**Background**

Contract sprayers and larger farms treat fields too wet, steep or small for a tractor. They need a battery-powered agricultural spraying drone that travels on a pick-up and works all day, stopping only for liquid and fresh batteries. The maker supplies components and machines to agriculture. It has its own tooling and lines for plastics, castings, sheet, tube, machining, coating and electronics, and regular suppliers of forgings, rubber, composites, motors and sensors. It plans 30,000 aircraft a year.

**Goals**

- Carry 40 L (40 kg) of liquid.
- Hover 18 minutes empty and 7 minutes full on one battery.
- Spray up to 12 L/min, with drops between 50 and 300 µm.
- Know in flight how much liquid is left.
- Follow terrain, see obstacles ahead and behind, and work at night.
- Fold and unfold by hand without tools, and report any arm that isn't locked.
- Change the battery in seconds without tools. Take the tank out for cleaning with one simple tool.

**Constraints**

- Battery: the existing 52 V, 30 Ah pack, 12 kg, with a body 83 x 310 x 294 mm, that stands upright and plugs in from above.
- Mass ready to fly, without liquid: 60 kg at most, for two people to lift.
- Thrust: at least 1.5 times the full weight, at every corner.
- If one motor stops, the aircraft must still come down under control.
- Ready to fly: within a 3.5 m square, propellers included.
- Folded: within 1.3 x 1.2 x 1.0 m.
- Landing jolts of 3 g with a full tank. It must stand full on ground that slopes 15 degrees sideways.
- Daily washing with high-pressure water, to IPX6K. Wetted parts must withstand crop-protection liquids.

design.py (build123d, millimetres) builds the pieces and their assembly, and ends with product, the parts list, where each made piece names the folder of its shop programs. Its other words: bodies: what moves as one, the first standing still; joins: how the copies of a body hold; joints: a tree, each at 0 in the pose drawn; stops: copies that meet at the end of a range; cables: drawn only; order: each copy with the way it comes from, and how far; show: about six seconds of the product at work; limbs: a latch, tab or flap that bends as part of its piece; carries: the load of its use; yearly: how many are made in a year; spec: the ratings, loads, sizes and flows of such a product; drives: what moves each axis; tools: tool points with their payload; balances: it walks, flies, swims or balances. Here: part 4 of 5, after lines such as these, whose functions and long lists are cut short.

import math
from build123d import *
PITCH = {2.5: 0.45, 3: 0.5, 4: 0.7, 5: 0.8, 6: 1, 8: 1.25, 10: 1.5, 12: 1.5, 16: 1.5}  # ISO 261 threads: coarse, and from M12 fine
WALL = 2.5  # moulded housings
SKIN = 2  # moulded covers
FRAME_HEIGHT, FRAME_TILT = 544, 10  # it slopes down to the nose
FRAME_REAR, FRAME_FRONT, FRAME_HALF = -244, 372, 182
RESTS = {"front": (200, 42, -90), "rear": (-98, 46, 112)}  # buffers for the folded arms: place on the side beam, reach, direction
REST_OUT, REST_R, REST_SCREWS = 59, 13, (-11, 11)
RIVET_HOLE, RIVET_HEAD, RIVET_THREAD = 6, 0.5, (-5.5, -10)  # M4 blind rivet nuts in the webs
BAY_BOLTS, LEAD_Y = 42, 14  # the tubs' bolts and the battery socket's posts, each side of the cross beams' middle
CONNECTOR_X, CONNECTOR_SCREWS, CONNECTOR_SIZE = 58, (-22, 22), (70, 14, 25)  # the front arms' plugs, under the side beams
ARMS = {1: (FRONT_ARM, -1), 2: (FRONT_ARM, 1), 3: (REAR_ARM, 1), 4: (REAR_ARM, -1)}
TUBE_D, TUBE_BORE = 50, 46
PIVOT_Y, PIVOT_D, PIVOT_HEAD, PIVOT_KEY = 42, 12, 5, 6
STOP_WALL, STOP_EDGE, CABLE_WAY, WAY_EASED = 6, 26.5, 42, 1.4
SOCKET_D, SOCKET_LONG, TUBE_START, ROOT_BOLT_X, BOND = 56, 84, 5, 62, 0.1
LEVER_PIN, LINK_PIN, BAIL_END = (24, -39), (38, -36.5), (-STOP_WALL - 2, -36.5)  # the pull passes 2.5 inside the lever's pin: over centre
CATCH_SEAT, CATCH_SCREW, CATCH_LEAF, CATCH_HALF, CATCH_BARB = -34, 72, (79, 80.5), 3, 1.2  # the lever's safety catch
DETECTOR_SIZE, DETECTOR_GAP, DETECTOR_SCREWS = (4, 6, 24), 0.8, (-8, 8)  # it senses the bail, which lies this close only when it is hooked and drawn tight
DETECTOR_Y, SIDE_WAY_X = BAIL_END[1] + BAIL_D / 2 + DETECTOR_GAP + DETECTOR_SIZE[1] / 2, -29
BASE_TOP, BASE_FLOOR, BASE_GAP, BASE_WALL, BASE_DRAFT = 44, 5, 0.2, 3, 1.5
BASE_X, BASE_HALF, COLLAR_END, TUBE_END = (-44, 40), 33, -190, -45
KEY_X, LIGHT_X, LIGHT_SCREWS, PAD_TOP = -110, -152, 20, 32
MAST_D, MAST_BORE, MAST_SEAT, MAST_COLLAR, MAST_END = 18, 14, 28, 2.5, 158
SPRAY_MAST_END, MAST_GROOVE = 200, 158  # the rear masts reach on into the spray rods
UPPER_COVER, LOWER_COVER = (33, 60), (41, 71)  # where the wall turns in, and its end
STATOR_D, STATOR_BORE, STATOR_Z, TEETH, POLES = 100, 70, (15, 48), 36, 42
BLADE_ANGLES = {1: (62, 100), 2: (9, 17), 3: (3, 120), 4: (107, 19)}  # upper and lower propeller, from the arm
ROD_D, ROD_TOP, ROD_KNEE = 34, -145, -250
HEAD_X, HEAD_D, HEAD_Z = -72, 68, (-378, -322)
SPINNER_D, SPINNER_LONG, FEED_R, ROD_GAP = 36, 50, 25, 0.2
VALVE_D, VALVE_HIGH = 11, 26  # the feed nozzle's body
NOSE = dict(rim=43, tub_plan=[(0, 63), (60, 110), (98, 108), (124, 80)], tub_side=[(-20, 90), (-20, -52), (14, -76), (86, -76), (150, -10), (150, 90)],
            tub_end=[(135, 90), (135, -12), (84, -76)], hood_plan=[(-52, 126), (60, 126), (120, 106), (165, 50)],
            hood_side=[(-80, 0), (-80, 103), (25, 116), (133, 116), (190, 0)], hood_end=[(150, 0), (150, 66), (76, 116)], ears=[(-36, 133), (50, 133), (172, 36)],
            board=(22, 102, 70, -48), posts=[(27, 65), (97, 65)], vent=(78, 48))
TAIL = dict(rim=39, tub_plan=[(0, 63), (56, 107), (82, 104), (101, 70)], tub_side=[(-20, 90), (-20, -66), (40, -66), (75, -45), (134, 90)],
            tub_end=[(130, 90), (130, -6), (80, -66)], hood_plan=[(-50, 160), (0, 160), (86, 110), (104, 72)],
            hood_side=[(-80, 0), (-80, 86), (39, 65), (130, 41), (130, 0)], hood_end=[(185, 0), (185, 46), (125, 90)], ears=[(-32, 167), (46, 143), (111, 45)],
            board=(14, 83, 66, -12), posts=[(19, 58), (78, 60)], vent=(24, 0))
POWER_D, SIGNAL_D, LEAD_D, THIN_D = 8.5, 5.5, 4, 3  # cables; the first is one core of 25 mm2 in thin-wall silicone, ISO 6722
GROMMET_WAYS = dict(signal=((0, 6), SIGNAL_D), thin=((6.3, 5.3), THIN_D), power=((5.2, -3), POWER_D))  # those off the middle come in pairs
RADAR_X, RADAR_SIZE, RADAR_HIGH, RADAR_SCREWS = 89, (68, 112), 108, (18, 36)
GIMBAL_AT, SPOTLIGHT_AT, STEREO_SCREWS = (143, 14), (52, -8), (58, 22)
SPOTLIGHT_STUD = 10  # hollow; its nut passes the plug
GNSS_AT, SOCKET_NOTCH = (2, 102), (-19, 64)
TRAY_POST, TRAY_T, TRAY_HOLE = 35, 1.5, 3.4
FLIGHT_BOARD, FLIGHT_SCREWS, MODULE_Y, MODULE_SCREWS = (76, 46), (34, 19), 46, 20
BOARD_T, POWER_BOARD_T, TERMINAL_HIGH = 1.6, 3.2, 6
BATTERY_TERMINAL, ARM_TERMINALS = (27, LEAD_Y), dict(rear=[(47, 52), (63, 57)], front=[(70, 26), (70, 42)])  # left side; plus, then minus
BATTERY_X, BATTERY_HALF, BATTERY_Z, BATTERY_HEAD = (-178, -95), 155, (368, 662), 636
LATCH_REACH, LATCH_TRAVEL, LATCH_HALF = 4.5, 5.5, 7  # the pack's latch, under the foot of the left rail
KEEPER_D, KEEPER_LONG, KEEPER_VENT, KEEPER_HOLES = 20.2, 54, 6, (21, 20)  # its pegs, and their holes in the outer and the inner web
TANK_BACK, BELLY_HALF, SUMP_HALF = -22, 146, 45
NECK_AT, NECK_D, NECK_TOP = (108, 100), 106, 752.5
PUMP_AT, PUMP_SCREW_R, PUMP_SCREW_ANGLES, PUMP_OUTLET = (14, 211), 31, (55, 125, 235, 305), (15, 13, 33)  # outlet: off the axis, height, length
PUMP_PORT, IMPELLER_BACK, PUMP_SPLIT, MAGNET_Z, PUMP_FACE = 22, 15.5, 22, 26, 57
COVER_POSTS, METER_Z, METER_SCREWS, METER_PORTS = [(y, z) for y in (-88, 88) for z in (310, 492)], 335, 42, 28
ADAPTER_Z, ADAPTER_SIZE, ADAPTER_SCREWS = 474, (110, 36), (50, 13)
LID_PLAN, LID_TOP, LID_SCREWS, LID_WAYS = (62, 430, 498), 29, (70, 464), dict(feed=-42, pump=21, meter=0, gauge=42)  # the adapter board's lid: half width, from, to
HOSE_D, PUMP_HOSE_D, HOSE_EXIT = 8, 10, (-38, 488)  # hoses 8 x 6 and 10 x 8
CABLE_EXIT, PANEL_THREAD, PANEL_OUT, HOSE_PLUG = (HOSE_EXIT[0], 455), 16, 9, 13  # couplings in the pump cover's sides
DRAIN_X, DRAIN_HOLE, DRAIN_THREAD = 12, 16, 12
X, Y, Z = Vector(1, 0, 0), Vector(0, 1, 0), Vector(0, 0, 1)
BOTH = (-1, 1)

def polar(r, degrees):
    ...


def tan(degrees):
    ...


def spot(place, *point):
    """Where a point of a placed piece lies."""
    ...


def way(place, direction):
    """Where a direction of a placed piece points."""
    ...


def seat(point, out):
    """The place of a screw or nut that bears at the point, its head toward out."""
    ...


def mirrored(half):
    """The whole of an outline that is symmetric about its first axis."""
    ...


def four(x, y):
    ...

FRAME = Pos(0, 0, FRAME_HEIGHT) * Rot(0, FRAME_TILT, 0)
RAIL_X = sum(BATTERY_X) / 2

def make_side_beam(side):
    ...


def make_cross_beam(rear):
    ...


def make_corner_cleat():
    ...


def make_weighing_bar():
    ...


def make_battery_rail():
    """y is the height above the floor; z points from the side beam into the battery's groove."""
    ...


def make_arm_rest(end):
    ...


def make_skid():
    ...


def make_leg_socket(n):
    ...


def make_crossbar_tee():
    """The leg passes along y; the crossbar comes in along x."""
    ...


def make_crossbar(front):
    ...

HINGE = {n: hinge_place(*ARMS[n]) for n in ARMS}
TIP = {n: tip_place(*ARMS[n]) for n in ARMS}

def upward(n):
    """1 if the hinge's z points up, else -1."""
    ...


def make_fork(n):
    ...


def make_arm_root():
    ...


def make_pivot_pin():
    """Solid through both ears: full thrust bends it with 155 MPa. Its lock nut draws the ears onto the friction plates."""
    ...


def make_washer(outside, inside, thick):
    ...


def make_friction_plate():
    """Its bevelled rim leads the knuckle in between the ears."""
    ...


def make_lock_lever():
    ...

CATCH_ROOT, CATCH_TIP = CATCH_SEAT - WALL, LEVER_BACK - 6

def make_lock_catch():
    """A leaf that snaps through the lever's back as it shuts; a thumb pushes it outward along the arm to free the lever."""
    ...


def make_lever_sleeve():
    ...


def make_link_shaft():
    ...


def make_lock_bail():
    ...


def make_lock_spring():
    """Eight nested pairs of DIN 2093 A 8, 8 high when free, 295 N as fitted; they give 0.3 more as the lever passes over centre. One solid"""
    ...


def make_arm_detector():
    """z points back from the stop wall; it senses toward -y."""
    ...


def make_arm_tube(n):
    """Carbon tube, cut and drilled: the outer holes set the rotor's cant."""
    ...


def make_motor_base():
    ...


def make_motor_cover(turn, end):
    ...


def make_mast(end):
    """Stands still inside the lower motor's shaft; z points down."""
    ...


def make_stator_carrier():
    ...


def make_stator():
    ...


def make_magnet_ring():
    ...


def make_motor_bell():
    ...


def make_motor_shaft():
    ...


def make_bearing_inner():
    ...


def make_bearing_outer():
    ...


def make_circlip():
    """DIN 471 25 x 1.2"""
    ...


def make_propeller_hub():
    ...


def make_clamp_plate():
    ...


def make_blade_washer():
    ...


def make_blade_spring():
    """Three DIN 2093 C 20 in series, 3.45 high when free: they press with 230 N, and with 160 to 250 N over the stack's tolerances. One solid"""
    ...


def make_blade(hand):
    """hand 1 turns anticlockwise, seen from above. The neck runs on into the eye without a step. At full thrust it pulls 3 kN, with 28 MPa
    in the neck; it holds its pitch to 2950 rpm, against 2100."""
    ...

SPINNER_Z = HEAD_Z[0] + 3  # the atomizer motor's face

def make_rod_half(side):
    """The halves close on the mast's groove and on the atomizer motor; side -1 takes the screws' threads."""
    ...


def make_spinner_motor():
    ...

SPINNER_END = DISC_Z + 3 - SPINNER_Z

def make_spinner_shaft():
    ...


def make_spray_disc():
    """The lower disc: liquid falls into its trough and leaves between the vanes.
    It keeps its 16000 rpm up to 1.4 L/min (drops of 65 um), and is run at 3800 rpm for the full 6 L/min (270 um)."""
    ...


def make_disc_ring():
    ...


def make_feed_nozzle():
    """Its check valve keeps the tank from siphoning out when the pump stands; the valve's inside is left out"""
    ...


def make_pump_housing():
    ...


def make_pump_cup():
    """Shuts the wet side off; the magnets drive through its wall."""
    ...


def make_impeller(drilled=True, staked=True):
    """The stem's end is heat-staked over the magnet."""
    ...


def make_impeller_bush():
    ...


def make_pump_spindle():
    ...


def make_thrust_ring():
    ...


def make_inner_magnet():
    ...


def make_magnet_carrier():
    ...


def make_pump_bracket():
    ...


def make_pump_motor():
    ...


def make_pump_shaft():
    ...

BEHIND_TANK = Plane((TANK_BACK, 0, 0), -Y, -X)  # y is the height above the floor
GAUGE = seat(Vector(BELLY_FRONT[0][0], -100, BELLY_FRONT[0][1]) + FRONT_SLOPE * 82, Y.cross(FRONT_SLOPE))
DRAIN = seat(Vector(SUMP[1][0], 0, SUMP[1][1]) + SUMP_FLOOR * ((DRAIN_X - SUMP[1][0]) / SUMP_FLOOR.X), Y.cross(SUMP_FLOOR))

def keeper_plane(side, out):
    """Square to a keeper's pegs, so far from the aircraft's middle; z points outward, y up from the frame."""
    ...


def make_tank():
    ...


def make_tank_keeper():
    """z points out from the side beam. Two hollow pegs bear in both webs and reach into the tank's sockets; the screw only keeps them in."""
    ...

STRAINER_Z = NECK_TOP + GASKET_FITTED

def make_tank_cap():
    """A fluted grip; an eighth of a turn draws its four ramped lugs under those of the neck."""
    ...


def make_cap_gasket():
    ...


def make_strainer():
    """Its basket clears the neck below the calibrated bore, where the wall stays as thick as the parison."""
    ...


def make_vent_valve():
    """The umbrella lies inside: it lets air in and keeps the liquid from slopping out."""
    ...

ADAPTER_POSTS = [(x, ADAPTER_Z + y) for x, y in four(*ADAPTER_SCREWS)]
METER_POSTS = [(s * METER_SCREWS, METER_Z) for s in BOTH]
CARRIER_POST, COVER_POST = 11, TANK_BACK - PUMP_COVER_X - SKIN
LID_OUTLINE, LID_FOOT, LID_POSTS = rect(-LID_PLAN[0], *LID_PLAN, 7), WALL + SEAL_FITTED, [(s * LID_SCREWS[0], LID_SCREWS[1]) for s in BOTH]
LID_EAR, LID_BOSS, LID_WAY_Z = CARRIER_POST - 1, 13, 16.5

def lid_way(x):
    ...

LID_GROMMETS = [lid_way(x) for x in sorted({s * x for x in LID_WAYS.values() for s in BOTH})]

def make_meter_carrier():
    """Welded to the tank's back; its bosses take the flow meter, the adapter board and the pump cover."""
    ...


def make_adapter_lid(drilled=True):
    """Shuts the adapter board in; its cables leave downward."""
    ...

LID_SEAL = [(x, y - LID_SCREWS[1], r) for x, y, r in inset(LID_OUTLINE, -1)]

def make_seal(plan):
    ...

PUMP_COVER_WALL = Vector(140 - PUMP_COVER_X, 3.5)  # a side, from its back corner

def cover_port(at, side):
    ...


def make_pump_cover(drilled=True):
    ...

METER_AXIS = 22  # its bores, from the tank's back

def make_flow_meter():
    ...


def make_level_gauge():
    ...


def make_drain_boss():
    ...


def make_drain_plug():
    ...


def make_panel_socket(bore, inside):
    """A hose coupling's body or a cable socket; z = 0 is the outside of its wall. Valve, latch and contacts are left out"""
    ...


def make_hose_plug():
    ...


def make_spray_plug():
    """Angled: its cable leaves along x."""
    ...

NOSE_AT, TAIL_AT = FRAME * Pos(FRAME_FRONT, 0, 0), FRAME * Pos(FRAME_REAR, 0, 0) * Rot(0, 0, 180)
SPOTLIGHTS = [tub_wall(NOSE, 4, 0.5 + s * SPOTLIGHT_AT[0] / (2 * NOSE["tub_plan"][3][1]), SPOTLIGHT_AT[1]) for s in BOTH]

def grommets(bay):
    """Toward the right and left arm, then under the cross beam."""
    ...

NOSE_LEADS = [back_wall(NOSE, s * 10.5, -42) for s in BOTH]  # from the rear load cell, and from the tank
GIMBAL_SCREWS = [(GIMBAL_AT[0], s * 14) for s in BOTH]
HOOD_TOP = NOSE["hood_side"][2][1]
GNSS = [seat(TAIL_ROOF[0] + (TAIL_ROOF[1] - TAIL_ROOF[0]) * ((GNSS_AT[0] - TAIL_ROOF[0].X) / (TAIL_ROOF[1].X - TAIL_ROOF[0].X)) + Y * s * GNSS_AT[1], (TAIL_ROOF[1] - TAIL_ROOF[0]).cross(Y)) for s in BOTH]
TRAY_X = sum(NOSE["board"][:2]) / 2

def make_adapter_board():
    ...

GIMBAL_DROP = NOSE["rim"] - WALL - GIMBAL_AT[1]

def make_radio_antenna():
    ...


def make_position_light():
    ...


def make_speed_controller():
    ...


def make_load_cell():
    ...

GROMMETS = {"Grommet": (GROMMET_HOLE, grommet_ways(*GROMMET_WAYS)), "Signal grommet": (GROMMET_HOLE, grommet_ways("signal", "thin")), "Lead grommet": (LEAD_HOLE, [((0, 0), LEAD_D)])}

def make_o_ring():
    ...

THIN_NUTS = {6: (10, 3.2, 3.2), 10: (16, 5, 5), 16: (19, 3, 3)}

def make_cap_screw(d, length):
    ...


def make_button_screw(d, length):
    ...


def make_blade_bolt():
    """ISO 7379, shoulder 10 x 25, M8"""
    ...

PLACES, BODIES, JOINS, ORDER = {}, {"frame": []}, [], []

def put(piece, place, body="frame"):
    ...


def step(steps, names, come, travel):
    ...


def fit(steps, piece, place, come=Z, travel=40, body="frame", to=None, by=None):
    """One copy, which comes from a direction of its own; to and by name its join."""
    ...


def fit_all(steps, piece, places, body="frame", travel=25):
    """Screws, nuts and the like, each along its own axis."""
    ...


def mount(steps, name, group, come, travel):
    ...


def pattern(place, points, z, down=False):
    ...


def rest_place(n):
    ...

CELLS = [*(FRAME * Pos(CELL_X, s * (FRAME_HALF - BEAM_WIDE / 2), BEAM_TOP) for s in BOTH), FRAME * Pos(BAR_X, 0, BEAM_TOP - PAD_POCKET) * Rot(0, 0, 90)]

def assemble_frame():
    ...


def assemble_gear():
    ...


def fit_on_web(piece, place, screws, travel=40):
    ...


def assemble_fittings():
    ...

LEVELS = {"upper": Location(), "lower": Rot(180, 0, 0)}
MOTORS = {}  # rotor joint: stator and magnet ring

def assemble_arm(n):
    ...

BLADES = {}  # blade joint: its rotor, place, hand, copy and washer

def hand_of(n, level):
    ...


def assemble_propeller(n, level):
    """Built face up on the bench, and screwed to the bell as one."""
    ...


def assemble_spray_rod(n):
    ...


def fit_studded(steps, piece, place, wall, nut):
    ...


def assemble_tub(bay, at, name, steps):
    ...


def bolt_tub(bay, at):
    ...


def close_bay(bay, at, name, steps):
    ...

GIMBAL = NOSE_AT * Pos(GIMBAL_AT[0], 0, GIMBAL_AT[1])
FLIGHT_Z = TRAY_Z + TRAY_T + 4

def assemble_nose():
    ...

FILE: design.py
def assemble_tail():
    at, steps, hood = TAIL_AT, [], []
    fit(steps, "Tail tub", at)
    assemble_tub(TAIL, at, "Tail", steps)
    for s in BOTH:
        fit(ORDER, "Post bush", at * seat((WALL + 0.7, s * LEAD_Y, 0), X), Z, 28, to="Rear cross beam-1", by="press")
    fit(ORDER, "Power distribution board", at * Pos(0, 0, TAIL["board"][3]), Z, 70)  # the leads to the front arms' plugs are screwed on beneath it on the bench
    fit_all(ORDER, "Button screw M3x8", pattern(at, mirrored(TAIL["posts"]), TAIL["board"][3] + POWER_BOARD_T))
    bolt_tub(TAIL, at)
    fit(hood, "Tail hood", at)
    for place in GNSS:
        fit_studded(hood, "GNSS antenna", at * place, SKIN, "Thin nut M6")
    close_bay(TAIL, at, "tail", hood)


PUMPS = {name: Location(Plane((PUMP_AT[0], s * SUMP_HALF, PUMP_AT[1]), -X, Y * s)) for name, s in (("right pump", -1), ("left pump", 1))}
SPRAY_PLUG = Location(Plane(spot(cover_port(CABLE_EXIT, 1), 0, 0, PANEL_OUT), PUMP_COVER_WALL, way(cover_port(CABLE_EXIT, 1), Z)))


def assemble_pump(steps, name, at):
    wet, wheel, drive, coupling = [], [], [], []
    fit(steps, "Pump housing", at, to="Tank-1", by="weld")
    cup = fit(wet, "Pump cup", at)
    spindle = fit(wet, "Pump spindle", at, -Z, 40, to=cup, by="press")
    fit(wet, "Pump O-ring", at * Pos(0, 0, PUMP_SPLIT - 1.5), -Z, 20)
    impeller = fit(wheel, "Impeller", at, body=name)
    fit(wheel, "Inner magnet", at, Z, 20, name, impeller, "stake")
    fit(wheel, "Impeller bush", at, -Z, 35, name, impeller, "press")
    mount(wet, f"{name} wheel", wheel, way(at, -Z), 45)
    fit(wet, "Thrust ring", at, -Z, 10, to=spindle, by="glue")
    mount(steps, f"{name} wet end", wet, way(at, Z), 30)
    fit(drive, "Pump bracket", at)
    MOTORS[name] = step(drive, [put("Pump motor", at * Pos(0, 0, PUMP_FACE)), put("Pump motor shaft", at * Pos(0, 0, PUMP_FACE), name)], way(at, Z), 20)
    fit_all(drive, "Button screw M3x8", pattern(at, [(-12.5, 0), (12.5, 0)], PUMP_FACE - WALL, True))
    carrier = fit(coupling, "Magnet carrier", at, body=name, to=MOTORS[name][1], by="glue")
    fit(coupling, "Outer magnet", at * Pos(0, 0, MAGNET_Z), -Z, 20, name, carrier, "glue")
    mount(drive, f"{name} coupling", coupling, way(at, -Z), 40)
    mount(steps, f"{name} drive", drive, way(at, Z), 35)
    fit_all(steps, "Tapping screw 3.5x13", pattern(at, [polar(PUMP_SCREW_R, a) for a in PUMP_SCREW_ANGLES], PUMP_SPLIT + WALL + 3))


def assemble_tank():
    steps, cap, box, cover, back, neck = [], [], [], [], BEHIND_TANK.location, Pos(*NECK_AT, 0)
    tank = fit(steps, "Tank", Location())
    for name, at in PUMPS.items():
        assemble_pump(steps, name, at)
    fit(steps, "Meter carrier", back, to=tank, by="weld")
    fit(steps, "Flow meter", back * Pos(0, METER_Z, 0))
    fit_all(steps, "Tapping screw 3.5x9.5", pattern(back, METER_POSTS, CARRIER_POST + WALL))
    fit(steps, "Spray adapter board", back * Pos(0, ADAPTER_Z, CARRIER_POST))
    fit_all(steps, "Tapping screw 2.9x9.5", pattern(back, ADAPTER_POSTS, CARRIER_POST + BOARD_T))
    fit(steps, "Adapter gasket", back * Pos(0, LID_SCREWS[1], WALL))
    adapter_lid = fit(box, "Adapter lid", back)
    for place in LID_GROMMETS:
        fit(box, "Lead grommet", back * place, Z, 8, to=adapter_lid, by="snap")
    mount(steps, "adapter box", box, -X, 40)
    fit_all(steps, "Tapping screw 3.5x9.5", pattern(back, LID_POSTS, LID_EAR + WALL))
    pump_cover = fit(cover, "Pump cover", Location())
    for s in BOTH:
        fit_studded(cover, "Hose coupling", cover_port(HOSE_EXIT, s), SKIN, "Panel nut")
    fit_studded(cover, "Spray socket", SPRAY_PLUG * Pos(0, 0, -PANEL_OUT), SKIN, "Panel nut")
    fit(cover, "Lead grommet", cover_port(CABLE_EXIT, -1), Z, 8, to=pump_cover, by="snap")
    mount(steps, "cover", cover, -X, 170)
    fit_all(steps, "Tapping screw 3.5x9.5", pattern(back, COVER_POSTS, COVER_POST + SKIN))
    fit(steps, "Level gauge", GAUGE, Z, 50, to=tank, by="snap")
    fit(steps, "Drain boss", DRAIN, Z, 15, to=tank, by="weld")
    fit(steps, "Drain plug", DRAIN * Pos(0, 0, 6), Z, 15)
    fit(steps, "Cap gasket", neck * Pos(0, 0, NECK_TOP))
    fit(steps, "Strainer", neck * Pos(0, 0, STRAINER_Z), Z, 75)
    fit(steps, "Cap gasket", neck * Pos(0, 0, STRAINER_Z + SKIN))
    lid = fit(cap, "Tank cap", neck)
    fit(cap, "Vent valve", neck, -Z, 35, to=lid, by="snap")
    mount(steps, "cap", cap, Z, 35)
    steps[-1]["turn"] = {"at": neck.position, "axis": Z, "angle": 45}
    JOINS.append([lid, tank, "snap"])  # a bayonet with a detent, undone at each filling
    mount(ORDER, "tank unit", steps, Z, 600)
    JOINS.extend([tank, f"Load cell-{k}", "rests"] for k in (1, 2, 3))
    for s in BOTH:
        fit_on_web("Tank keeper", keeper_plane(s, FRAME_HALF).location, [(0, 0)], KEEPER_LONG + 10)
        fit(ORDER, "Hose plug", cover_port(HOSE_EXIT, s) * Pos(0, 0, PANEL_OUT), Z, 15)
    fit(ORDER, "Spray plug", SPRAY_PLUG, Z, 15)


def assemble():
    assemble_frame()
    assemble_gear()
    assemble_fittings()
    for n in ARMS:
        assemble_arm(n)
    assemble_tail()
    assemble_nose()
    assemble_tank()
    for n in ARMS:
        for level in LEVELS:
            assemble_propeller(n, level)
        if n < 3:
            fit(ORDER, "Radio antenna", TIP[n] * LEVELS["lower"] * Pos(0, 0, MAST_END), Z, 30, f"arm {n}", f"Mast-{n}", "glue")
        else:
            assemble_spray_rod(n)
    step(ORDER, [put("Battery", Location(), "battery"), put("Battery latch", Location(), "battery latch")], Z, 330)
    ORDER[-1]["aside"] = {"Battery latch-1": -Y * LATCH_TRAVEL}


assemble()


# ---------------------------------------------------------------- cables and hoses
# Plugs, in their boards' coordinates; a pair is given by its left one.
POWER_PORTS = dict(link=(27, 33), drive=(27, 42), detector=(29, 49), disc=(53, 36), radar=(78, 8), battery=(78, -8))
NOSE_PORTS = dict(link=(29, 44), drive=(41, 65), detector=(45, 57), light=(84, 65), module=(64, 65), spray=(29, 18), cells=(27, -18),
                  radar=(97, -50), gimbal=(97, -35), stereo=(97, -18), flight=(97, 6), throttle=(97, 35))
ADAPTER_PORTS = dict(feed=(-36, -10), pump=(18, -10), meter=(0, -13), gauge=(36, -13))
FLIGHT_PORT = (34, 0)  # one at each end
PLUG_PEG = (-1.7, 3)  # of an angled Micro-Fit socket: place and diameter
PAIRED_PORTS = ("link", "drive", "detector", "disc", "light", "module", "pump")
PLUG_FOOT, PLUG_HIGH, PLUG_LONG = 2, 20, 16  # a cable's sheath ends over its mated plug, or behind an angled one
LUG_HIGH, LUG_LONG = 4.5, 27  # DIN 46235
HOSE = "#dfe3e4 plastic"
BEHIND_CORES = [(-211, 76, -38), (-208, 112, -58), (-193, 138, -59)]  # the thin cables' way out of the tail


def route(d, *legs, finish="black rubber", bend=3.3):
    """A cable along straight runs, bent at so many diameters; legs: (body, place, corners)."""
    corners = [(body, spot(place, *p)) for body, place, points in legs for p in points]
    runs = [b[1] - a[1] for a, b in zip(corners, corners[1:])]
    bends = [0, *(bend * d * tan(a.get_angle(b) / 2) for a, b in zip(runs, runs[1:])), 0]
    through = []
    for k, run in enumerate(runs):
        along, spare = run.normalized(), run.length - bends[k] - bends[k + 1]
        marks = [(k, bends[k]), (k + 1, run.length - bends[k + 1])]
        if spare < 2:
            marks = [(k, 0)] if k == 0 else [(k + 1, run.length)] if k == len(runs) - 1 else [(k, run.length * bends[k] / (bends[k] + bends[k + 1]))]
        through += [[corners[i][0], corners[k][1] + along * far, along] for i, far in marks]
        if bends[k + 1] > 1.8 * d:  # the middle of a wide bend
            onward = runs[k + 1].normalized()
            through.append([corners[k + 1][0], corners[k + 1][1] + (onward - along).normalized() * (math.hypot(bend * d, bends[k + 1]) - bend * d), (along + onward).normalized()])
    return {"d": d, "finish": finish, "through": through}


def sided(side, points, shift=(0, 0, 0)):
    return [(x + shift[0], side * (y + shift[1]), z + shift[2]) for x, y, z in points]


def plug(bay, port, side=1, above=0):
    x, y = (NOSE_PORTS if bay is NOSE else POWER_PORTS)[port]
    return x, side * y, bay["board"][3] + (BOARD_T if bay is NOSE else POWER_BOARD_T) + PLUG_HIGH + above


def through_wall(bay, side, kind, s=0, low=False, run=(-10, 8)):
    """Straight through a way of an arm's grommet or of a low one, from inside; s is 1 for the way that lies further from the aircraft's middle."""
    (x, y), _ = GROMMET_WAYS[kind]
    return "frame", (NOSE_AT if bay is NOSE else TAIL_AT) * grommets(bay)[2 * low + (side > 0)], [(-side * s * x, y, z) for z in run]


def through_hinge(n, x, y, z, lay):
    """Through fork and root; z is upward. A loose spiral in the tube holds 115 mm of slack, of which folding draws up to 80; it springs back as the arm opens."""
    z *= upward(n)
    return ("frame", HINGE[n], [(x, y, z)]), (f"arm {n}", HINGE[n], [(40, y, z), *((86 + 26 * k, *polar(19, lay * upward(n) + 90 * k)) for k in range(15))])


def under_beam(side, y, z, end, start=((-194, 66, -44),)):
    """From the tail's low grommet round the battery, and forward under a side beam."""
    return sided(side, [*sided(1, start, (-y, 0, 0)), (-192 - y, 172 + y, z - 10), (-152, 172 + y, z - 10), (-110, 172 + y, z), (end, 172 + y, z)])


def past_tank(side, y, z):
    """Between the tank's corner and the front leg."""
    return sided(side, [(305, 172 + y, z), (344, 129 + y, z)])


def inside_cores(side, y, z):
    """A thin cable gives way to the front arm's cores, which dip below it."""
    return [*sided(side, [(232, 157 + y, -49), (278, 157 + y, z)]), *past_tank(side, y, z)]


def power_cables(n):
    """Plus and minus of an arm; at its tip each is crimped to the leads of both speed controllers."""
    arm, tip, side, cables = f"arm {n}", TIP[n], ARMS[n][1], []
    board = TAIL["board"][3]
    for s, (x, y), finish in zip(BOTH, ARM_TERMINALS["front" if n < 3 else "rear"], ("#b02a20 plastic", "black rubber")):
        o = 4.5 * s
        if n < 3:
            z, ends = board - TERMINAL_HIGH - LUG_HIGH, [CONNECTOR_X + k * CONNECTOR_SIZE[0] / 2 for k in BOTH]
            cables.append(route(POWER_D, ("frame", TAIL_AT, sided(-side, [(x, y, z), (x - LUG_LONG - 6, y, z)])), through_wall(TAIL, -side, "power", s, True, (-14, 24 - o)),
                                ("frame", FRAME, under_beam(side, o, -38, ends[0]))))
            start = [("frame", FRAME, [*sided(side, [(ends[1], 172 + o, -38), (215, 172 + o, -38)]), *past_tank(side, 0, o - 67), *sided(side, [(392 - o, 114 + o, o - 67), (392 - o, 130 + o, -6 - o), (390, 175, 2 - o)])])]
        else:
            start = [("frame", TAIL_AT, [(x, -side * y, board + POWER_BOARD_T + TERMINAL_HIGH + LUG_HIGH)]), through_wall(TAIL, -side, "power", s, run=(-10, 12)), ("frame", TAIL_AT, [(21, -side * 150, -5 - o)])]
        cables.append(route(POWER_D, *start, *through_hinge(n, -8, -8, -o, -140 * s), (arm, tip, [(-175, 0, o), (-55, 0, o)])))
        cables += [route(6, (arm, tip, [(-55, 3 * k, o), (0, 3 * k, o), (0, BASE_HALF * k, o)]), finish=finish, bend=4.5) for k in BOTH]
        cables += [route(6, (arm, tip, [(x, 43 * s, 29.5 * s), (x, 43 * s, (BASE_TOP + STATOR_Z[0] - 3.5) * s)])) for x in (-7, 0, 7)]  # phases
    return cables


def arm_cables(n):
    arm, tip, side, cables = f"arm {n}", TIP[n], ARMS[n][1], power_cables(n)
    bay, at, near = (NOSE, NOSE_AT, side) if n < 3 else (TAIL, TAIL_AT, -side)
    cables.append(route(SIGNAL_D, ("frame", at, [plug(bay, "drive", near), *sided(near, [(80, 94, -24), (86, 78, 18)] * (n < 3))]), through_wall(bay, near, "signal", run=(-22, 11)), ("frame", at, [(22, near * 150, 8)]),  # throttles and drive CAN
                        *through_hinge(n, -8, -6, 12, 85), (arm, tip, [(-165, 11, 0), (-6, 11, 0), (-6, BASE_HALF, 0)])))
    cables.append(route(THIN_D, (arm, tip, [(6.5, BASE_HALF, 0), (6.5, 22, 0), (16, 0, 0), (6.5, -22, 0), (6.5, -BASE_HALF, 0)])))  # on to the second controller
    cables.append(route(2, (arm, tip, [(-6, -BASE_HALF, 0), (-7, -20, 0), (-50, -12, -8), (-130, -6, -12), (LIGHT_X, 0, -13), (LIGHT_X, 0, -PAD_TOP)])))
    cables.append(route(THIN_D, ("frame", at, [plug(bay, "detector", near), *sided(near, [(37, 76, -22)] * (n < 3))]), through_wall(bay, near, "thin", -1, run=(-14, 9)), ("frame", at, [(17, near * 118, 6), (11, near * 150, 9)]),
                        ("frame", HINGE[n], [(-20, DETECTOR_Y, 15 * upward(n)), (-STOP_WALL - 2, DETECTOR_Y, DETECTOR_SIZE[2] / 2 * upward(n))])))
    if n < 3:  # antenna
        cables.append(route(THIN_D, ("frame", at, [(TRAY_X - 14 + 4 * side, -MODULE_Y, 8), (TRAY_X - 14 + 4 * side, -MODULE_Y, 24), (52, side * 58, 24)]), through_wall(bay, near, "thin", 1, run=(-13, 8)), ("frame", at, [(29, side * 170, 8)]),
                            *through_hinge(n, -6, -15, 0, 180), (arm, tip, [(-165, -8, 11), (0, 0, 12), (0, 0, 18 - MAST_END)])))
        return cables
    cables.append(route(THIN_D, ("frame", at, [plug(TAIL, "disc", near), (54, near * 60, 12)]), through_wall(bay, near, "thin", 1), ("frame", at, [(29, near * 150, -2)]), *through_hinge(n, -8, -15, 0, 180),
                        (arm, tip, [(-165, 6, -11), (-60, 5, -12), (-4, 0, -11), (-4, 0, ROD_KNEE), (-58, 0, -327), (-60, 0, SPINNER_Z + SPINNER_LONG - 6)])))  # atomizer
    cables.append(route(HOSE_D, ("frame", cover_port(HOSE_EXIT, side), [(0, 0, PANEL_OUT + HOSE_PLUG), (0, 0, 48)]), ("frame", Location(), sided(side, [(-74, 202, 522), (-152, 204, 552)])),
                        ("frame", HINGE[n], [(-54, 60, 0)]), *through_hinge(n, -15, 10, 0, 0),
                        (arm, tip, [(-165, -8, 12), (-90, -5, 13), (1.8, 0, 13), (1.8, 0, ROD_KNEE), (HEAD_X + FEED_R, 0, -330), (HEAD_X + FEED_R, 0, HEAD_Z[0] + VALVE_HIGH)]), finish=HOSE))
    return cables

def body_cables():
    cables = []
    for side in BOTH:
        cables.append(route(SIGNAL_D, ("frame", TAIL_AT, [plug(TAIL, "link", -side), *sided(-side, [(76, 36, 14), (74, 90, 12), (62, 84, -34), (34, 34, -36)])]), through_wall(TAIL, -side, "signal", 0, True, (-12, 30)),  # link
                            ("frame", FRAME, [*under_beam(side, 0, -49, 185, BEHIND_CORES), *inside_cores(side, 0, -55), (343, side * 34, -42)]), through_wall(NOSE, side, "signal", 0, True, (6, -8)), ("frame", NOSE_AT, [plug(NOSE, "link", side)])))
        cables.append(route(THIN_D, ("frame", TAIL_AT, [tuple(spot(GNSS[side < 0], 0, 0, -10)), *sided(-side, [(0, GNSS_AT[1], 50), (9, 51, 50), (10, 50, -10)])]), through_wall(TAIL, -side, "thin", 1, True, (-15, 25)),  # GNSS antenna
                            ("frame", FRAME, [*under_beam(side, 5, -49, 195, BEHIND_CORES), *inside_cores(side, 3, -50), (350, side * 40, -40)]), through_wall(NOSE, side, "thin", 1, True, (8, -13)),
                            ("frame", NOSE_AT, [(14, side * 40, -5), *[(14, -MODULE_Y - 6, -5)] * (side > 0), (TRAY_X - 28, -MODULE_Y - 6 * side, -5)])))
        cables.append(route(THIN_D, ("frame", CELLS[side > 0], [(-56, 0, 6), (-68, 0, 6), (-66, -side * 17, 2), (-40, -side * 14, -72)]),  # load cell
                            ("frame", FRAME, [*past_tank(side, -3, -46), (338, side * 27, -39)]), through_wall(NOSE, side, "thin", -1, True, (8, -9)), ("frame", NOSE_AT, [(18, side * 22, -22), plug(NOSE, "cells")])))
        cables.append(route(2.5, ("frame", NOSE_AT, [tuple(spot(SPOTLIGHTS[side < 0], 0, 0, -10)), (106, side * SPOTLIGHT_AT[0], -9), (106, side * 55, -24), plug(NOSE, "light", side)])))
        cables.append(route(THIN_D, ("frame", NOSE_AT, [plug(NOSE, "module", side), (64, side * 82, -22), (64, side * 80, 0), (64, side * (MODULE_Y + 16), 0)])))
    x, top, floor, z = GIMBAL_AT[0], NOSE["rim"], NOSE["tub_end"][-1][1], FLIGHT_Z + 4
    for points in ([plug(NOSE, "radar"), (112, -38, -24), (112, -24, 30), (RADAR_X, 0, 80), (RADAR_X, 0, HOOD_TOP + 2)],
                   [plug(NOSE, "gimbal"), (113, -22, -24), (113, -10, top + 16), (x, 0, top + 16), (x, 0, top - WALL - 2)],
                   [plug(NOSE, "stereo"), (115, -8, -29), (104, 0, -52), (90, 0, -59), (STEREO_SCREWS[0], 0, -59), (STEREO_SCREWS[0], 0, floor - 2)],
                   [plug(NOSE, "flight"), (7, 8, -27), (7, 0, z), (TRAY_X - FLIGHT_PORT[0] - 2, 0, z)],
                   [plug(NOSE, "throttle"), (116, 24, -25), (116, 0, z), (TRAY_X + FLIGHT_PORT[0] + 2, 0, z)]):
        cables.append(route(LEAD_D, ("frame", NOSE_AT, points)))
    cables.append(route(LEAD_D, ("frame", CELLS[2], [(-56, 0, 6), (-135, 0, 6)]), ("frame", FRAME, [(-62, -158, 24), (-62, -158, -46), (-34, -166.5, -49), (185, -166.5, -49), *inside_cores(-1, -5, -51), (335, -10.5, -47)]),
                        ("frame", NOSE_AT * NOSE_LEADS[0], [(0, 0, 8), (0, 0, -10)]), ("frame", NOSE_AT, [plug(NOSE, "cells")])))
    for side, port, end in ((1, "radar", [(-24, 28, -42), (-24, 18, -49)]), (-1, "battery", [(-34, -24, -38), (-34, -20, -11)])):
        cables.append(route(THIN_D, ("frame", TAIL_AT, [plug(TAIL, port), (8, side * 29, 18), (9, side * 29, -10)]), through_wall(TAIL, side, "thin", -1, True, (-16, 8)), ("frame", TAIL_AT, end)))
    return cables


def tank_cables():
    back, x, cables = BEHIND_TANK.location, TANK_BACK - METER_AXIS, []

    def from_board(name, side=1, out=20):
        at, y = ADAPTER_PORTS[name]
        return ("frame", back, [(side * at, ADAPTER_Z + y - PLUG_LONG, LID_WAY_Z)]), ("frame", back * lid_way(side * LID_WAYS[name]), [(0, 0, -7), (0, 0, out)])

    for side, at in zip(BOTH, PUMPS.values()):
        off, height, long = PUMP_OUTLET
        mouth = spot(at, long, off, height)
        cables.append(route(PUMP_HOSE_D, ("frame", Location(), [tuple(mouth), (x - 11, mouth.Y, mouth.Z), (x, side * METER_PORTS, METER_Z - 43), (x, side * METER_PORTS, METER_Z - 32)]), finish="black plastic", bend=3.05))
        cables.append(route(HOSE_D, ("frame", Location(), sided(side, [(x, METER_PORTS, METER_Z + 32), (x, METER_PORTS, METER_Z + 50), (x - 5, 98, 415)])), ("frame", cover_port(HOSE_EXIT, side), [(0, 0, -48), (0, 0, -20)]), finish=HOSE))
        cables.append(route(LEAD_D, *from_board("pump", -side, 12), ("frame", back, [(-side * 36, 398, 9), (-side * 62, 360, 12), (-side * 62, 290, 18)]), ("frame", at, [(56, 0, PUMP_FACE + 18), (21, 0, PUMP_FACE + 18)])))
    cables.append(route(LEAD_D, *from_board("meter"), ("frame", back, [(0, METER_Z + 20, LID_WAY_Z)])))
    y = -BELLY_HALF - 3
    cables.append(route(LEAD_D, *from_board("gauge"), ("frame", back, [(78, 412, 11)]), ("frame", cover_port(CABLE_EXIT, -1), [(0, 0, -36), (0, 0, 17)]),
                        ("frame", Location(), [(20, y - 8, 468), (70, y - 6, 466), (190, y, 445), (245, y, 416), (290, y - 4, 366)]), ("frame", GAUGE, [(0, 14, 12)])))
    cables.append(route(LEAD_D, *from_board("feed"), ("frame", back, [(-78, 412, 11)]), ("frame", cover_port(CABLE_EXIT, 1), [(0, 0, -36), (0, 0, -13)])))
    cables.append(route(LEAD_D, ("frame", SPRAY_PLUG, [(22, 0, 12), (40, 0, 12)]), ("frame", FRAME, [(90, 166.5, -49), (185, 166.5, -49), *inside_cores(1, -5, -51), (335, 10.5, -47)]),
                        ("frame", NOSE_AT * NOSE_LEADS[1], [(0, 0, 8), (0, 0, -10)]), ("frame", NOSE_AT, [plug(NOSE, "spray")])))
    return cables


def board_plugs():
    """Each cable's loose cores and plug, from the end of its sheath into the board's socket. One round stub"""
    stubs = []
    for bay, at, ports in ((NOSE, NOSE_AT, NOSE_PORTS), (TAIL, TAIL_AT, POWER_PORTS)):
        stubs += [(at, [plug(bay, port, s), plug(bay, port, s, PLUG_FOOT - PLUG_HIGH)]) for port in ports for s in (BOTH if port in PAIRED_PORTS else (1,))]
    stubs += [(BEHIND_TANK.location, [(s * x, ADAPTER_Z + y - far, LID_WAY_Z) for far in (PLUG_LONG, 0)]) for port, (x, y) in ADAPTER_PORTS.items() for s in (BOTH if port in PAIRED_PORTS else (1,))]
    return [route(LEAD_D, ("frame", at, points), finish="white plastic") for at, points in stubs]


CABLES = [*(cable for n in ARMS for cable in arm_cables(n)), *body_cables(), *tank_cables(), *board_plugs()]


# ---------------------------------------------------------------- axes
BLADE_SWING = {"upper": (-100.5, 105.5), "lower": (-101, 103)}  # a CCW blade, until it meets a hub screw's head
LEVER_OPEN, BAIL_OPEN, BAIL_ASIDE = -93, 110, 149
PAST_CENTRE, OFF_HOOK = (-60, 44), (-75, 85)  # lever and bail, when the lock has snapped loose and when the bail is over the lip
CATCH_OPEN = 7
PARK_OUT = {"front": (8, 14), "rear": (2, 45)}  # folded upper and lower blades point along the arm, so many degrees away from the body
TUCKED_IN = {"front": (2, 14), "rear": (2, 13)}


def fold_angle(n):
    """How far arm n turns until its tube lies against its rest."""
    p = spot(HINGE[n].inverse() * rest_place(n), 0, RESTS[ARMS[n][0]["rest"]][1], REST_OUT) - Y * PIVOT_Y
    gap = math.sqrt((TUBE_D / 2 + REST_R) ** 2 - p.Z**2) - PIVOT_Y
    return round(math.degrees(math.atan2(p.Y, p.X) - math.asin(gap / math.hypot(p.X, p.Y))), 2)


def parked(arms, away=PARK_OUT):
    """Joint values with the blades of these arms folded together."""
    pose = {}
    for n in arms:
        for level, angle, out in zip(LEVELS, BLADE_ANGLES[n], away[ARMS[n][0]["rest"]]):
            pose |= {f"{level} rotor {n}": 90 + out * upward(n) - angle, f"{level} blade {n}a": 91, f"{level} blade {n}b": -91}
    return pose


def unlocked(arms, lever=LEVER_OPEN, bail=BAIL_OPEN):
    return {joint: value for n in arms for joint, value in ((f"lock lever {n}", lever), (f"lock bail {n}", bail))}


def catches(angle):
    return {f"lock catch {n}": angle for n in ARMS}


def folded(arms):
    return {f"arm fold {n}": fold_angle(n) for n in arms}


def stopped(pose):
    return {joint: value + spraying(5).get(joint, 0) for joint, value in pose.items()}


def hinge(name, on, place, moves=None, **more):
    return {"name": name, "type": "hinge", "on": on, "moves": moves or name, "at": place.position, "axis": way(place, Z), **more}


ROTORS = {f"{level} rotor {n}": (n, level) for n in ARMS for level in LEVELS}
DISCS = {f"spray disc {n}": n for n in (3, 4)}
JOINTS = [
    *(hinge(f"arm fold {n}", "frame", HINGE[n] * Pos(0, PIVOT_Y, 0), f"arm {n}", range=[0, fold_angle(n)], holds_by=[f"Friction plate-{2 * n}", f"Hinge fork {n}-1"],
            after=parked((n, 5 - n)) | (unlocked([n]) if n < 3 else unlocked((5 - n, n)) | folded([5 - n]))) for n in ARMS),
    *(hinge(f"lock lever {n}", f"arm {n}", HINGE[n] * Pos(*LEVER_PIN, 0), range=[LEVER_OPEN, 0], after={f"lock catch {n}": CATCH_OPEN, f"lock bail {n}": BAIL_ASIDE},
            holds_by=[f"Lock catch-{n}", f"Lock lever-{n}"]) for n in ARMS),  # shut, the bail's springs hold it over centre, and the catch secures it
    *(hinge(f"lock bail {n}", f"lock lever {n}", HINGE[n] * Pos(*LINK_PIN, 0), slack=True) for n in ARMS),  # slack only once the lever is open
    *(hinge(name, f"arm {n}", TIP[n] * Pos(0, 0, (BASE_TOP + 27) * (1 if level == "upper" else -1))) for name, (n, level) in ROTORS.items()),
    *(hinge(name, b["rotor"], b["at"], range=sorted(b["hand"] * a for a in BLADE_SWING[b["level"]]), holds_by=[b["washer"], b["copy"]]) for name, b in BLADES.items()),
    *(hinge(name, f"arm {n}", TIP[n] * Pos(HEAD_X, 0, SPINNER_Z + 10)) for name, n in DISCS.items()),
    *(hinge(name, "frame", at * Pos(0, 0, PUMP_FACE)) for name, at in PUMPS.items()),
    hinge("camera tilt", "frame", GIMBAL * Rot(-90, 0, 0), range=[-FRAME_TILT, 90 - FRAME_TILT]),
    {"name": "battery", "type": "slide", "on": "frame", "moves": "battery", "at": [RAIL_X, 0, BATTERY_HEAD], "axis": [0, 0, 1], "range": [0, 300], "comes_out": True,
     "after": {"battery latch": LATCH_TRAVEL}, "holds_by": ["Battery latch-1", "Battery rail-2"]},
    {"name": "battery latch", "type": "slide", "on": "battery", "moves": "battery latch", "at": [RAIL_X, BATTERY_HALF, BATTERY_HEAD], "axis": [0, -1, 0], "range": [0, LATCH_TRAVEL]},
]
LIMBS = [{"name": f"lock catch {n}", "of": f"Lock catch-{n}", "box": [[CATCH_LEAF[0] - 2, CATCH_TIP - 1, -CATCH_HALF - 1], [CATCH_LEAF[1] + 1, CATCH_ROOT - 1, CATCH_HALF + 1]],
          "at": spot(HINGE[n], sum(CATCH_LEAF) / 2, CATCH_ROOT - 1, 0), "axis": way(HINGE[n], Z), "range": [0, CATCH_OPEN]} for n in ARMS]
STOPS = [
    *({"joint": f"arm fold {n}", "at": 0, "between": [f"Arm root-{n}", f"Hinge fork {n}-1"]} for n in ARMS),
    *({"joint": f"arm fold {n}", "at": fold_angle(n), "between": [f"Arm tube {n}-1", f"{arm['rest'].capitalize()} arm rest-{2 - n % 2}"]} for n, (arm, _) in ARMS.items()),
    *({"joint": f"lock lever {n}", "at": end, "between": [f"Lock lever-{n}", f"Arm root-{n}"]} for n in ARMS for end in (LEVER_OPEN, 0)),
    *({"joint": name, "at": end, "between": [b["copy"], head]} for name, b in BLADES.items() for end, head in zip(sorted(b["hand"] * a for a in BLADE_SWING[b["level"]]), b["stops"])),
    {"joint": "battery", "at": 0, "between": ["Battery-1", "Battery rail-1"]},
]


def spraying(turns):
    """Rotors, pumps and discs after so many turns of the rotors."""
    return {name: 360 * turns * hand_of(*which) for name, which in ROTORS.items()} | {name: -720 * turns for name in (*DISCS, *PUMPS)}


# ---------------------------------------------------------------- pieces
def made(material, finish, *names, **more):
    return {name: {"folder": name.lower().replace(" ", "_"), "material": material, "finish": finish, **more} for name in names}


def bought(what, material, finish, grams, **more):
    return {"bought": what, "material": material, "finish": finish, "grams": grams, **more}


def thread(d, start, end, male=False):
    return {"male": male, "d": d, "pitch": PITCH[d], "from": start, "to": end}


BLACK, ANODISED, DARK, GREY = "#1d2024 paint", "black anodised", "#33383e plastic", "#96a0a9 plastic"
ROTOR_MOTOR = "frameless brushless outrunner motor, stator 100 x 33, 48 rpm/V, 52 V 4000 W, sensorless"
SPINNER_MOTOR = "sealed brushless atomizer motor 36 mm with driver, 52 V 200 W, 0.1 N m, 16000 rpm"
PUMP_MOTOR = "sealed brushless pump motor 42 mm with driver, 52 V 80 W, 9000 rpm"
CAMERA = "FPV camera on a one-axis servo gimbal with encoder, 12 V 3 W"
BATTERY = "lithium battery 14S 52 V 30 Ah with switch, fuse, protection, thermistor, CAN and spring latch"
COUPLING = "panel quick coupling M16 x 1.5 with shut-off valves and thumb latch, and its plug, 6 mm barbs, PP and FKM"
SPRAY_CONNECTOR = "sealed push-pull panel socket M16 x 1.5 and its angled plug, 6 poles, keyed, 125 V 5 A"
# Machine screws that go into tapped holes are ordered with a thread-locking patch.
SCREWS = {f"{kind} screw M{d}x{length}": (make, standard, d, length) for kind, make, standard, sizes in (
    ("Cap", make_cap_screw, "ISO4762", ((4, 12), (4, 16), (4, 20), (4, 30), (4, 35), (5, 16), (5, 20), (6, 16))),
    ("Button", make_button_screw, "ISO7380", ((3, 8), (4, 8), (4, 40), (5, 10), (5, 45)))) for d, length in sizes}
PIECES = {
    **made("aluminium 6061-T6", ANODISED, "Left side beam", "Right side beam", "Front cross beam", "Rear cross beam", "Corner cleat", "Weighing bar", "Clamp plate", "Mast", "Spray mast"),
    **made("aluminium 6061-T6", BLACK, "Skid", "Front crossbar", "Rear crossbar"),
    **made("aluminium 7075-T6", ANODISED, "Propeller hub"),
    **made("aluminium A356", BLACK, *(f"Hinge fork {n}" for n in ARMS)),
    **made("aluminium A380", BLACK, *(f"Leg socket {n}" for n in ARMS), "Arm root", "Lock lever", "Motor base", "Stator carrier", "Motor bell"),
    **made("stainless steel 304", "stainless steel", "Pivot pin", "Link shaft", "Lock bail"),
    **made("stainless steel 420", "stainless steel", "Motor shaft"),
    **made("acetal (POM)", "black plastic", "Friction plate", "Lock catch", "Blade washer", "Spray disc", "Spray disc ring"),
    **made("foam", "black rubber", "Cap gasket", "Nose gasket", "Tail gasket", "Adapter gasket"),
    **made("TPE", "black rubber", "Lever sleeve", *GROMMETS),
    **made("PA6-GF30", "#1d2024 plastic", "Propeller blade CCW", "Propeller blade CW", "Battery rail", "Tank keeper", "Front arm rest", "Rear arm rest", "Crossbar tee", "Spray rod shell", "Spray rod lid", "Pump bracket", "Magnet carrier"),
    **made("ASA", DARK, "Upper motor cover", "Lower motor cover", "Pump cover", "Adapter lid", "Flight module cover"),
    **made("ASA", GREY, "Nose hood", "Tail hood"),
    **made("PA6-GF30", "#434a51 plastic", "Nose tub", "Tail tub"),
    **made("aluminium 5052-H32", "aluminium", "Module tray"),
    **made("HDPE", "#c6ccca plastic", "Tank"),
    **made("HDPE", "black plastic", "Pump housing", "Meter carrier"),
    **made("PP", DARK, "Tank cap"),
    **made("PP", "black plastic", "Strainer", "Pump cup"),
    **made("PP", "black plastic", "Impeller", set=True),
    **made("FR4", "green plastic", "Power distribution board", "Cable distribution board", "Flight controller board", "Spray adapter board"),
    **{f"Arm tube {n}": bought(f"carbon fibre tube 50 x 46 x {arm['reach'] + TUBE_END - TUBE_START}, drilled", "carbon fibre", "#1d2024 plastic", round(0.47 * (arm["reach"] + TUBE_END))) for n, (arm, _) in ARMS.items()},
    "Motor stator": bought(ROTOR_MOTOR, "steel", "copper", 680),
    "Motor magnet rotor": bought(ROTOR_MOTOR, "steel", "#33383e paint", 370),
    "Bearing outer ring": {"bought": "BEARING 6805"},
    "Bearing inner ring": {"bought": "BEARING 6805"},
    "Shaft circlip": bought("shaft circlip DIN 471 25 x 1.2, groove 23.9 x 1.3", "spring steel", "blackened spring steel", 1.8),
    "Speed controller": bought("potted FOC speed controller (ESC) 14S 52 V 80 A with CAN", "aluminium", "#33383e paint", 290),
    "Blade bolt": bought("shoulder screw 10 x 25, M8, ISO 7379, 12.9, zinc flake, thread lock", "alloy steel 12.9", "zinc steel", 29, threads=[thread(8, (0, 0, -2.8), (0, 0, -13), True)]),
    "Blade spring": bought("pack of three disc springs DIN 2093 C, 20 x 10.2 x 0.5, stainless", "stainless spring steel 301", "stainless steel", 2.7, flexible=True),
    "Atomizer motor": bought(SPINNER_MOTOR, "aluminium", "aluminium", 160),
    "Atomizer motor shaft": bought(SPINNER_MOTOR, "stainless steel", "stainless steel", 5, threads=[thread(3, (0, 0, SPINNER_END), (0, 0, SPINNER_END + 7))]),
    "Feed nozzle": bought("anti-drip nozzle with check valve, opens at 0.2 bar, 6 mm barb, PP and FKM", "PP", "black plastic", 3),
    "Pump motor": bought(PUMP_MOTOR, "aluminium", BLACK, 170, threads=[thread(3, (s * 12.5, 0, 0), (s * 12.5, 0, 7)) for s in BOTH]),
    "Pump motor shaft": bought(PUMP_MOTOR, "stainless steel", "stainless steel", 4),
    "Inner magnet": bought("six-pole ring magnet 20 x 10 x 14, encapsulated", "neodymium", "black plastic", 22),
    "Outer magnet": bought("six-pole ring magnet 35 x 27 x 14", "neodymium", "nickel", 40),
    "Pump spindle": bought("alumina pump spindle 4 x 40 with a flat", "ceramic", "white plastic", 2),
    "Impeller bush": bought("carbon-graphite flanged pump bush 4 x 6 x 31", "graphite", "black plastic", 1),
    "Thrust ring": bought("alumina pump thrust washer 9 x 4 x 1.5 with a flat", "ceramic", "white plastic", 0.3),
    "Pump O-ring": {"bought": "ORING 42x2", "material": "rubber FKM"},
    "Flow meter": bought("two-channel electromagnetic flow meter 0.25 to 10 L/min, 12 V 1 W", "PP", "black plastic", 110),
    "Level gauge": bought("liquid level sensor with push-in seal, 12 V 0.2 W", "PP", "black plastic", 25),
    "Vent valve": bought("umbrella vent valve 22 mm", "silicone", "black rubber", 1.3),
    "Load cell": bought("bending beam load cell 50 kg with load pad and amplifier, 5 V, counterbored for M4", "stainless steel", "stainless steel", 65),
    "Battery": bought(BATTERY, "PC", DARK, 12000),
    "Battery latch": bought(BATTERY, "PA6-GF30", "black plastic", 15),
    "Battery socket": bought("battery socket 60 V with two 400 A blades a pole, four signal pins and 16 mm copper posts", "PA6-GF30", "black plastic", 440),
    "Arm connector": bought("keyed two-pole plug and socket 60 V 180 A for 25 mm2, sealed, on a mounting plate", "PA6-GF30", "black plastic", 70),
    "Hose coupling": bought(COUPLING, "PP", "black plastic", 7, threads=[thread(PANEL_THREAD, (0, 0, 0), (0, 0, -10), True)]),
    "Hose plug": bought(COUPLING, "PP", "black plastic", 2),
    "Spray socket": bought(SPRAY_CONNECTOR, "PA6-GF30", "black plastic", 8, threads=[thread(PANEL_THREAD, (0, 0, 0), (0, 0, -10), True)]),
    "Spray plug": bought(SPRAY_CONNECTOR, "PA6-GF30", "black plastic", 8),
    "Panel nut": bought("lock nut M16 x 1.5 for panel fittings, nylon", "PA6", "black plastic", 0.4, threads=[thread(PANEL_THREAD, (0, 0, 0), (0, 0, THIN_NUTS[PANEL_THREAD][1]))]),
    "Drain boss": bought("spin-weld tank boss M12 x 1.5", "HDPE", "black plastic", 1.5, threads=[thread(DRAIN_THREAD, (0, 0, 6), (0, 0, -SKIN))]),
    "Drain plug": bought("wing screw plug M12 x 1.5 with FKM seal", "PP", "black plastic", 2, threads=[thread(DRAIN_THREAD, (0, 0, 0), (0, 0, -8), True)]),
    "Breather": bought("snap-in membrane vent for a 6.4 mm hole, IP67", "PA6", "black plastic", 0.6),
    "Front radar": bought("phased-array radar 24 GHz, 12 V 12 W", "PC", "#6f7b85 plastic", 480, threads=[thread(4, (*at, 0), (*at, 8)) for at in four(*RADAR_SCREWS)]),
    "Rear radar": bought("rear and downward radar 24 GHz, 12 V 4 W", "PC", DARK, 190),
    "Stereo camera": bought("stereo camera module on bracket, 12 V 3 W", "PC", DARK, 210, threads=[thread(4, (0, s * STEREO_SCREWS[1], 0), (0, s * STEREO_SCREWS[1], -7)) for s in BOTH]),
    "Camera gimbal": bought(CAMERA, "PC", DARK, 55, threads=[thread(3, (0, y, GIMBAL_DROP), (0, y, GIMBAL_DROP - 6.5)) for _, y in GIMBAL_SCREWS]),
    "Pilot camera": bought(CAMERA, "PC", "black plastic", 35),
    "Spotlight": bought("LED spotlight 12 V 5 W, with sealing washer", "aluminium", DARK, 30, threads=[thread(SPOTLIGHT_STUD, (0, 0, 0), (0, 0, -10), True)]),
    "GNSS antenna": bought("RTK GNSS antenna, with sealing washer", "ASA", GREY, 45, threads=[thread(6, (0, 0, 0), (0, 0, -10), True)]),
    "Radio antenna": bought("dipole antenna 2.4 and 5.8 GHz in sleeve", "ASA", "black plastic", 15),
    "Red position light": bought("LED position light red 12 V 1 W", "PC", "#c8322a plastic", 12),
    "Green position light": bought("LED position light green 12 V 1 W", "PC", "#2fbf71 plastic", 12),
    "Radio module": bought("radio link and RTK receiver module 12 V 6 W, outside antennas", "aluminium", BLACK, 60, threads=[thread(3, (s * MODULE_SCREWS, 0, 0), (s * MODULE_SCREWS, 0, 8)) for s in BOTH]),
    "Spray module": bought("spray and weighing control module 12 V 2 W", "aluminium", BLACK, 55, threads=[thread(3, (s * MODULE_SCREWS, 0, 0), (s * MODULE_SCREWS, 0, 8)) for s in BOTH]),
    "Arm detector": bought("flat inductive proximity sensor 24 x 6 x 4, senses 2 mm to the side, 12 V, IP67", "PBT", "black plastic", 3),
    "Cable saddle": bought("screw-on cable saddle 19 x 21, nylon", "PA6", "black plastic", 1.5),
    "Arm strap": bought("hook-and-loop strap 25 x 440, nylon, with riveted end plate for an M4 screw", "PA6", "black plastic", 10),
    "Post bush": bought("rubber sleeve bush with flange, 18 x 15.6 x 22", "rubber EPDM", "black rubber", 1.8),
    "Cable bush": bought("rubber sleeve bush with flange, 14 x 12 x 22", "rubber EPDM", "black rubber", 1.4),
    "Shaft cap": bought("sealing end cap 20 x 4, rubber on a steel cup", "rubber FKM", "black rubber", 2.5),
    "Standoff": bought("hexagon standoff M3 x 35, male and female", "brass", "brass", 7, threads=[thread(3, (0, 0, 0), (0, 0, -7), True), thread(3, (0, 0, TRAY_POST), (0, 0, TRAY_POST - 8))]),
    "Board spacer": bought("spacer sleeve 6 x 3.2 x 4, nylon", "PA6", "white plastic", 0.1),
    "Crush sleeve": bought("spacer sleeve 6 x 4.2 x 18, aluminium", "aluminium", "aluminium", 0.7),
    "Lock spring": bought("pack of sixteen disc springs DIN 2093 A 8, stainless", "stainless spring steel 301", "stainless steel", 1.8),
    "Pivot washer": bought("washer ISO 7089 M10, stainless", "stainless steel", "stainless steel", 3.6),
    "Insert M3": {"bought": "INSERT M3x6"},
    "Motor dowel": bought("slotted spring pin ISO 8752 3 x 10, stainless", "stainless spring steel 301", "stainless steel", 0.3, flexible=True),
    "Lever pin": bought("slotted spring pin ISO 8752 5 x 14, stainless", "stainless spring steel 301", "stainless steel", 1.3),
    "Fork pin": bought("slotted spring pin ISO 8752 8 x 16, stainless", "stainless spring steel 301", "stainless steel", 3.7),
    "Rivet nut M4": bought("blind rivet nut M4, reduced head, sheet 0.5-3, steel", "zinc steel", "zinc steel", 1.1, threads=[thread(4, *((0, 0, z) for z in RIVET_THREAD))]),
    "Lock nut M4": {"bought": "ISO10511 M4", "finish": "stainless steel"},
    "Lock nut M5": {"bought": "ISO7040 M5", "finish": "stainless steel"},
    "Lock nut M10": {"bought": "ISO7040 M10", "finish": "stainless steel"},
    "Thin nut M6": {"bought": "ISO4035 M6", "finish": "stainless steel"},
    "Thin nut M10": {"bought": "ISO4035 M10", "finish": "stainless steel"},
    **{name: {"bought": f"{standard} M{d}x{length}", "finish": "stainless steel"} for name, (_, standard, d, length) in SCREWS.items()},
    **{f"Tapping screw {size}": {"bought": f"TAPPING {size}", "finish": "stainless steel"} for size in ("2.9x9.5", "2.9x16", "3.5x9.5", "3.5x13")},
}


def copies(name, piece):
    return [piece.moved(place) for place in PLACES[name]]


if __name__ == "__main__":
    assembly = Compound(children=[
        *copies("Left side beam", make_side_beam(1)),  # Left side beam
        *copies("Right side beam", make_side_beam(-1)),  # Right side beam
        *copies("Front cross beam", make_cross_beam(rear=False)),  # Front cross beam
        *copies("Rear cross beam", make_cross_beam(rear=True)),  # Rear cross beam
        *copies("Corner cleat", make_corner_cleat()),  # Corner cleat
        *copies("Weighing bar", make_weighing_bar()),  # Weighing bar
        *copies("Battery rail", make_battery_rail()),  # Battery rail
        *copies("Front arm rest", make_arm_rest("front")),  # Front arm rest
        *copies("Rear arm rest", make_arm_rest("rear")),  # Rear arm rest
        *copies("Skid", make_skid()),  # Skid
        *copies("Front crossbar", make_crossbar(front=True)),  # Front crossbar
        *copies("Rear crossbar", make_crossbar(front=False)),  # Rear crossbar
        *copies("Crossbar tee", make_crossbar_tee()),  # Crossbar tee
        *copies("Leg socket 1", make_leg_socket(1)),  # Leg socket 1
        *copies("Leg socket 2", make_leg_socket(2)),  # Leg socket 2
        *copies("Leg socket 3", make_leg_socket(3)),  # Leg socket 3
        *copies("Leg socket 4", make_leg_socket(4)),  # Leg socket 4
        *copies("Hinge fork 1", make_fork(1)),  # Hinge fork 1
        *copies("Hinge fork 2", make_fork(2)),  # Hinge fork 2
        *copies("Hinge fork 3", make_fork(3)),  # Hinge fork 3
        *copies("Hinge fork 4", make_fork(4)),  # Hinge fork 4
        *copies("Arm tube 1", make_arm_tube(1)),  # Arm tube 1
        *copies("Arm tube 2", make_arm_tube(2)),  # Arm tube 2
        *copies("Arm tube 3", make_arm_tube(3)),  # Arm tube 3
        *copies("Arm tube 4", make_arm_tube(4)),  # Arm tube 4
        *copies("Arm root", make_arm_root()),  # Arm root
        *copies("Pivot pin", make_pivot_pin()),  # Pivot pin
        *copies("Friction plate", make_friction_plate()),  # Friction plate
        *copies("Lock lever", make_lock_lever()),  # Lock lever
        *copies("Lock catch", make_lock_catch()),  # Lock catch
        *copies("Lever sleeve", make_lever_sleeve()),  # Lever sleeve
        *copies("Link shaft", make_link_shaft()),  # Link shaft
        *copies("Lock bail", make_lock_bail()),  # Lock bail
        *copies("Lock spring", make_lock_spring()),  # Lock spring
        *copies("Arm detector", make_arm_detector()),  # Arm detector
        *copies("Motor base", make_motor_base()),  # Motor base
        *copies("Upper motor cover", make_motor_cover(*UPPER_COVER)),  # Upper motor cover
        *copies("Lower motor cover", make_motor_cover(*LOWER_COVER)),  # Lower motor cover
        *copies("Mast", make_mast(MAST_END)),  # Mast
        *copies("Spray mast", make_mast(SPRAY_MAST_END)),  # Spray mast
        *copies("Speed controller", make_speed_controller()),  # Speed controller
        *copies("Red position light", make_position_light()),  # Red position light
        *copies("Green position light", make_position_light()),  # Green position light
        *copies("Stator carrier", make_stator_carrier()),  # Stator carrier
        *copies("Motor stator", make_stator()),  # Motor stator
        *copies("Motor magnet rotor", make_magnet_ring()),  # Motor magnet rotor
        *copies("Motor bell", make_motor_bell()),  # Motor bell
        *copies("Motor shaft", make_motor_shaft()),  # Motor shaft
        *copies("Bearing outer ring", make_bearing_outer()),  # Bearing outer ring
        *copies("Bearing inner ring", make_bearing_inner()),  # Bearing inner ring
        *copies("Shaft circlip", make_circlip()),  # Shaft circlip
        *copies("Propeller hub", make_propeller_hub()),  # Propeller hub
        *copies("Clamp plate", make_clamp_plate()),  # Clamp plate
        *copies("Blade washer", make_blade_washer()),  # Blade washer
        *copies("Blade spring", make_blade_spring()),  # Blade spring
        *copies("Blade bolt", make_blade_bolt()),  # Blade bolt
        *copies("Propeller blade CCW", make_blade(1)),  # Propeller blade CCW
        *copies("Propeller blade CW", make_blade(-1)),  # Propeller blade CW
        *copies("Radio antenna", make_radio_antenna()),  # Radio antenna
        *copies("Spray rod shell", make_rod_half(-1)),  # Spray rod shell
        *copies("Spray rod lid", make_rod_half(1)),  # Spray rod lid
        *copies("Atomizer motor", make_spinner_motor()),  # Atomizer motor
        *copies("Atomizer motor shaft", make_spinner_shaft()),  # Atomizer motor shaft
        *copies("Feed nozzle", make_feed_nozzle()),  # Feed nozzle
        *copies("Spray disc", make_spray_disc()),  # Spray disc
        *copies("Spray disc ring", make_disc_ring()),  # Spray disc ring
        *copies("Tank", make_tank()),  # Tank
        *copies("Tank keeper", make_tank_keeper()),  # Tank keeper
        *copies("Tank cap", make_tank_cap()),  # Tank cap
        *copies("Cap gasket", make_cap_gasket()),  # Cap gasket
        *copies("Strainer", make_strainer()),  # Strainer
        *copies("Vent valve", make_vent_valve()),  # Vent valve
        *copies("Level gauge", make_level_gauge()),  # Level gauge
        *copies("Hose coupling", make_panel_socket(4.8, 20)),  # Hose coupling
        *copies("Hose plug", make_hose_plug()),  # Hose plug
        *copies("Spray socket", make_panel_socket(0, 13)),  # Spray socket
        *copies("Spray plug", make_spray_plug()),  # Spray plug
        *copies("Drain boss", make_drain_boss()),  # Drain boss
        *copies("Drain plug", make_drain_plug()),  # Drain plug
        *copies("Load cell", make_load_cell()),  # Load cell
        *copies("Pump housing", make_pump_housing()),  # Pump housing
        *copies("Pump cup", make_pump_cup()),  # Pump cup
        *copies("Pump O-ring", make_o_ring()),  # Pump O-ring
        *copies("Pump spindle", make_pump_spindle()),  # Pump spindle
        *copies("Impeller bush", make_impeller_bush()),  # Impeller bush

        *copies("Thrust ring", make_thrust_ring()),  # Thrust ring
        *copies("Impeller", make_impeller()),  # Impeller
        *copies("Inner magnet", make_inner_magnet()),  # Inner magnet
        *copies("Outer magnet", make_washer(35, 27, 14)),  # Outer magnet
        *copies("Magnet carrier", make_magnet_carrier()),  # Magnet carrier
        *copies("Pump bracket", make_pump_bracket()),  # Pump bracket
        *copies("Pump motor", make_pump_motor()),  # Pump motor
        *copies("Pump motor shaft", make_pump_shaft()),  # Pump motor shaft
        *copies("Meter carrier", make_meter_carrier()),  # Meter carrier
        *copies("Adapter lid", make_adapter_lid()),  # Adapter lid
        *copies("Adapter gasket", make_seal(LID_SEAL)),  # Adapter gasket
        *copies("Flow meter", make_flow_meter()),  # Flow meter
        *copies("Spray adapter board", make_adapter_board()),  # Spray adapter board
        *copies("Pump cover", make_pump_cover()),  # Pump cover
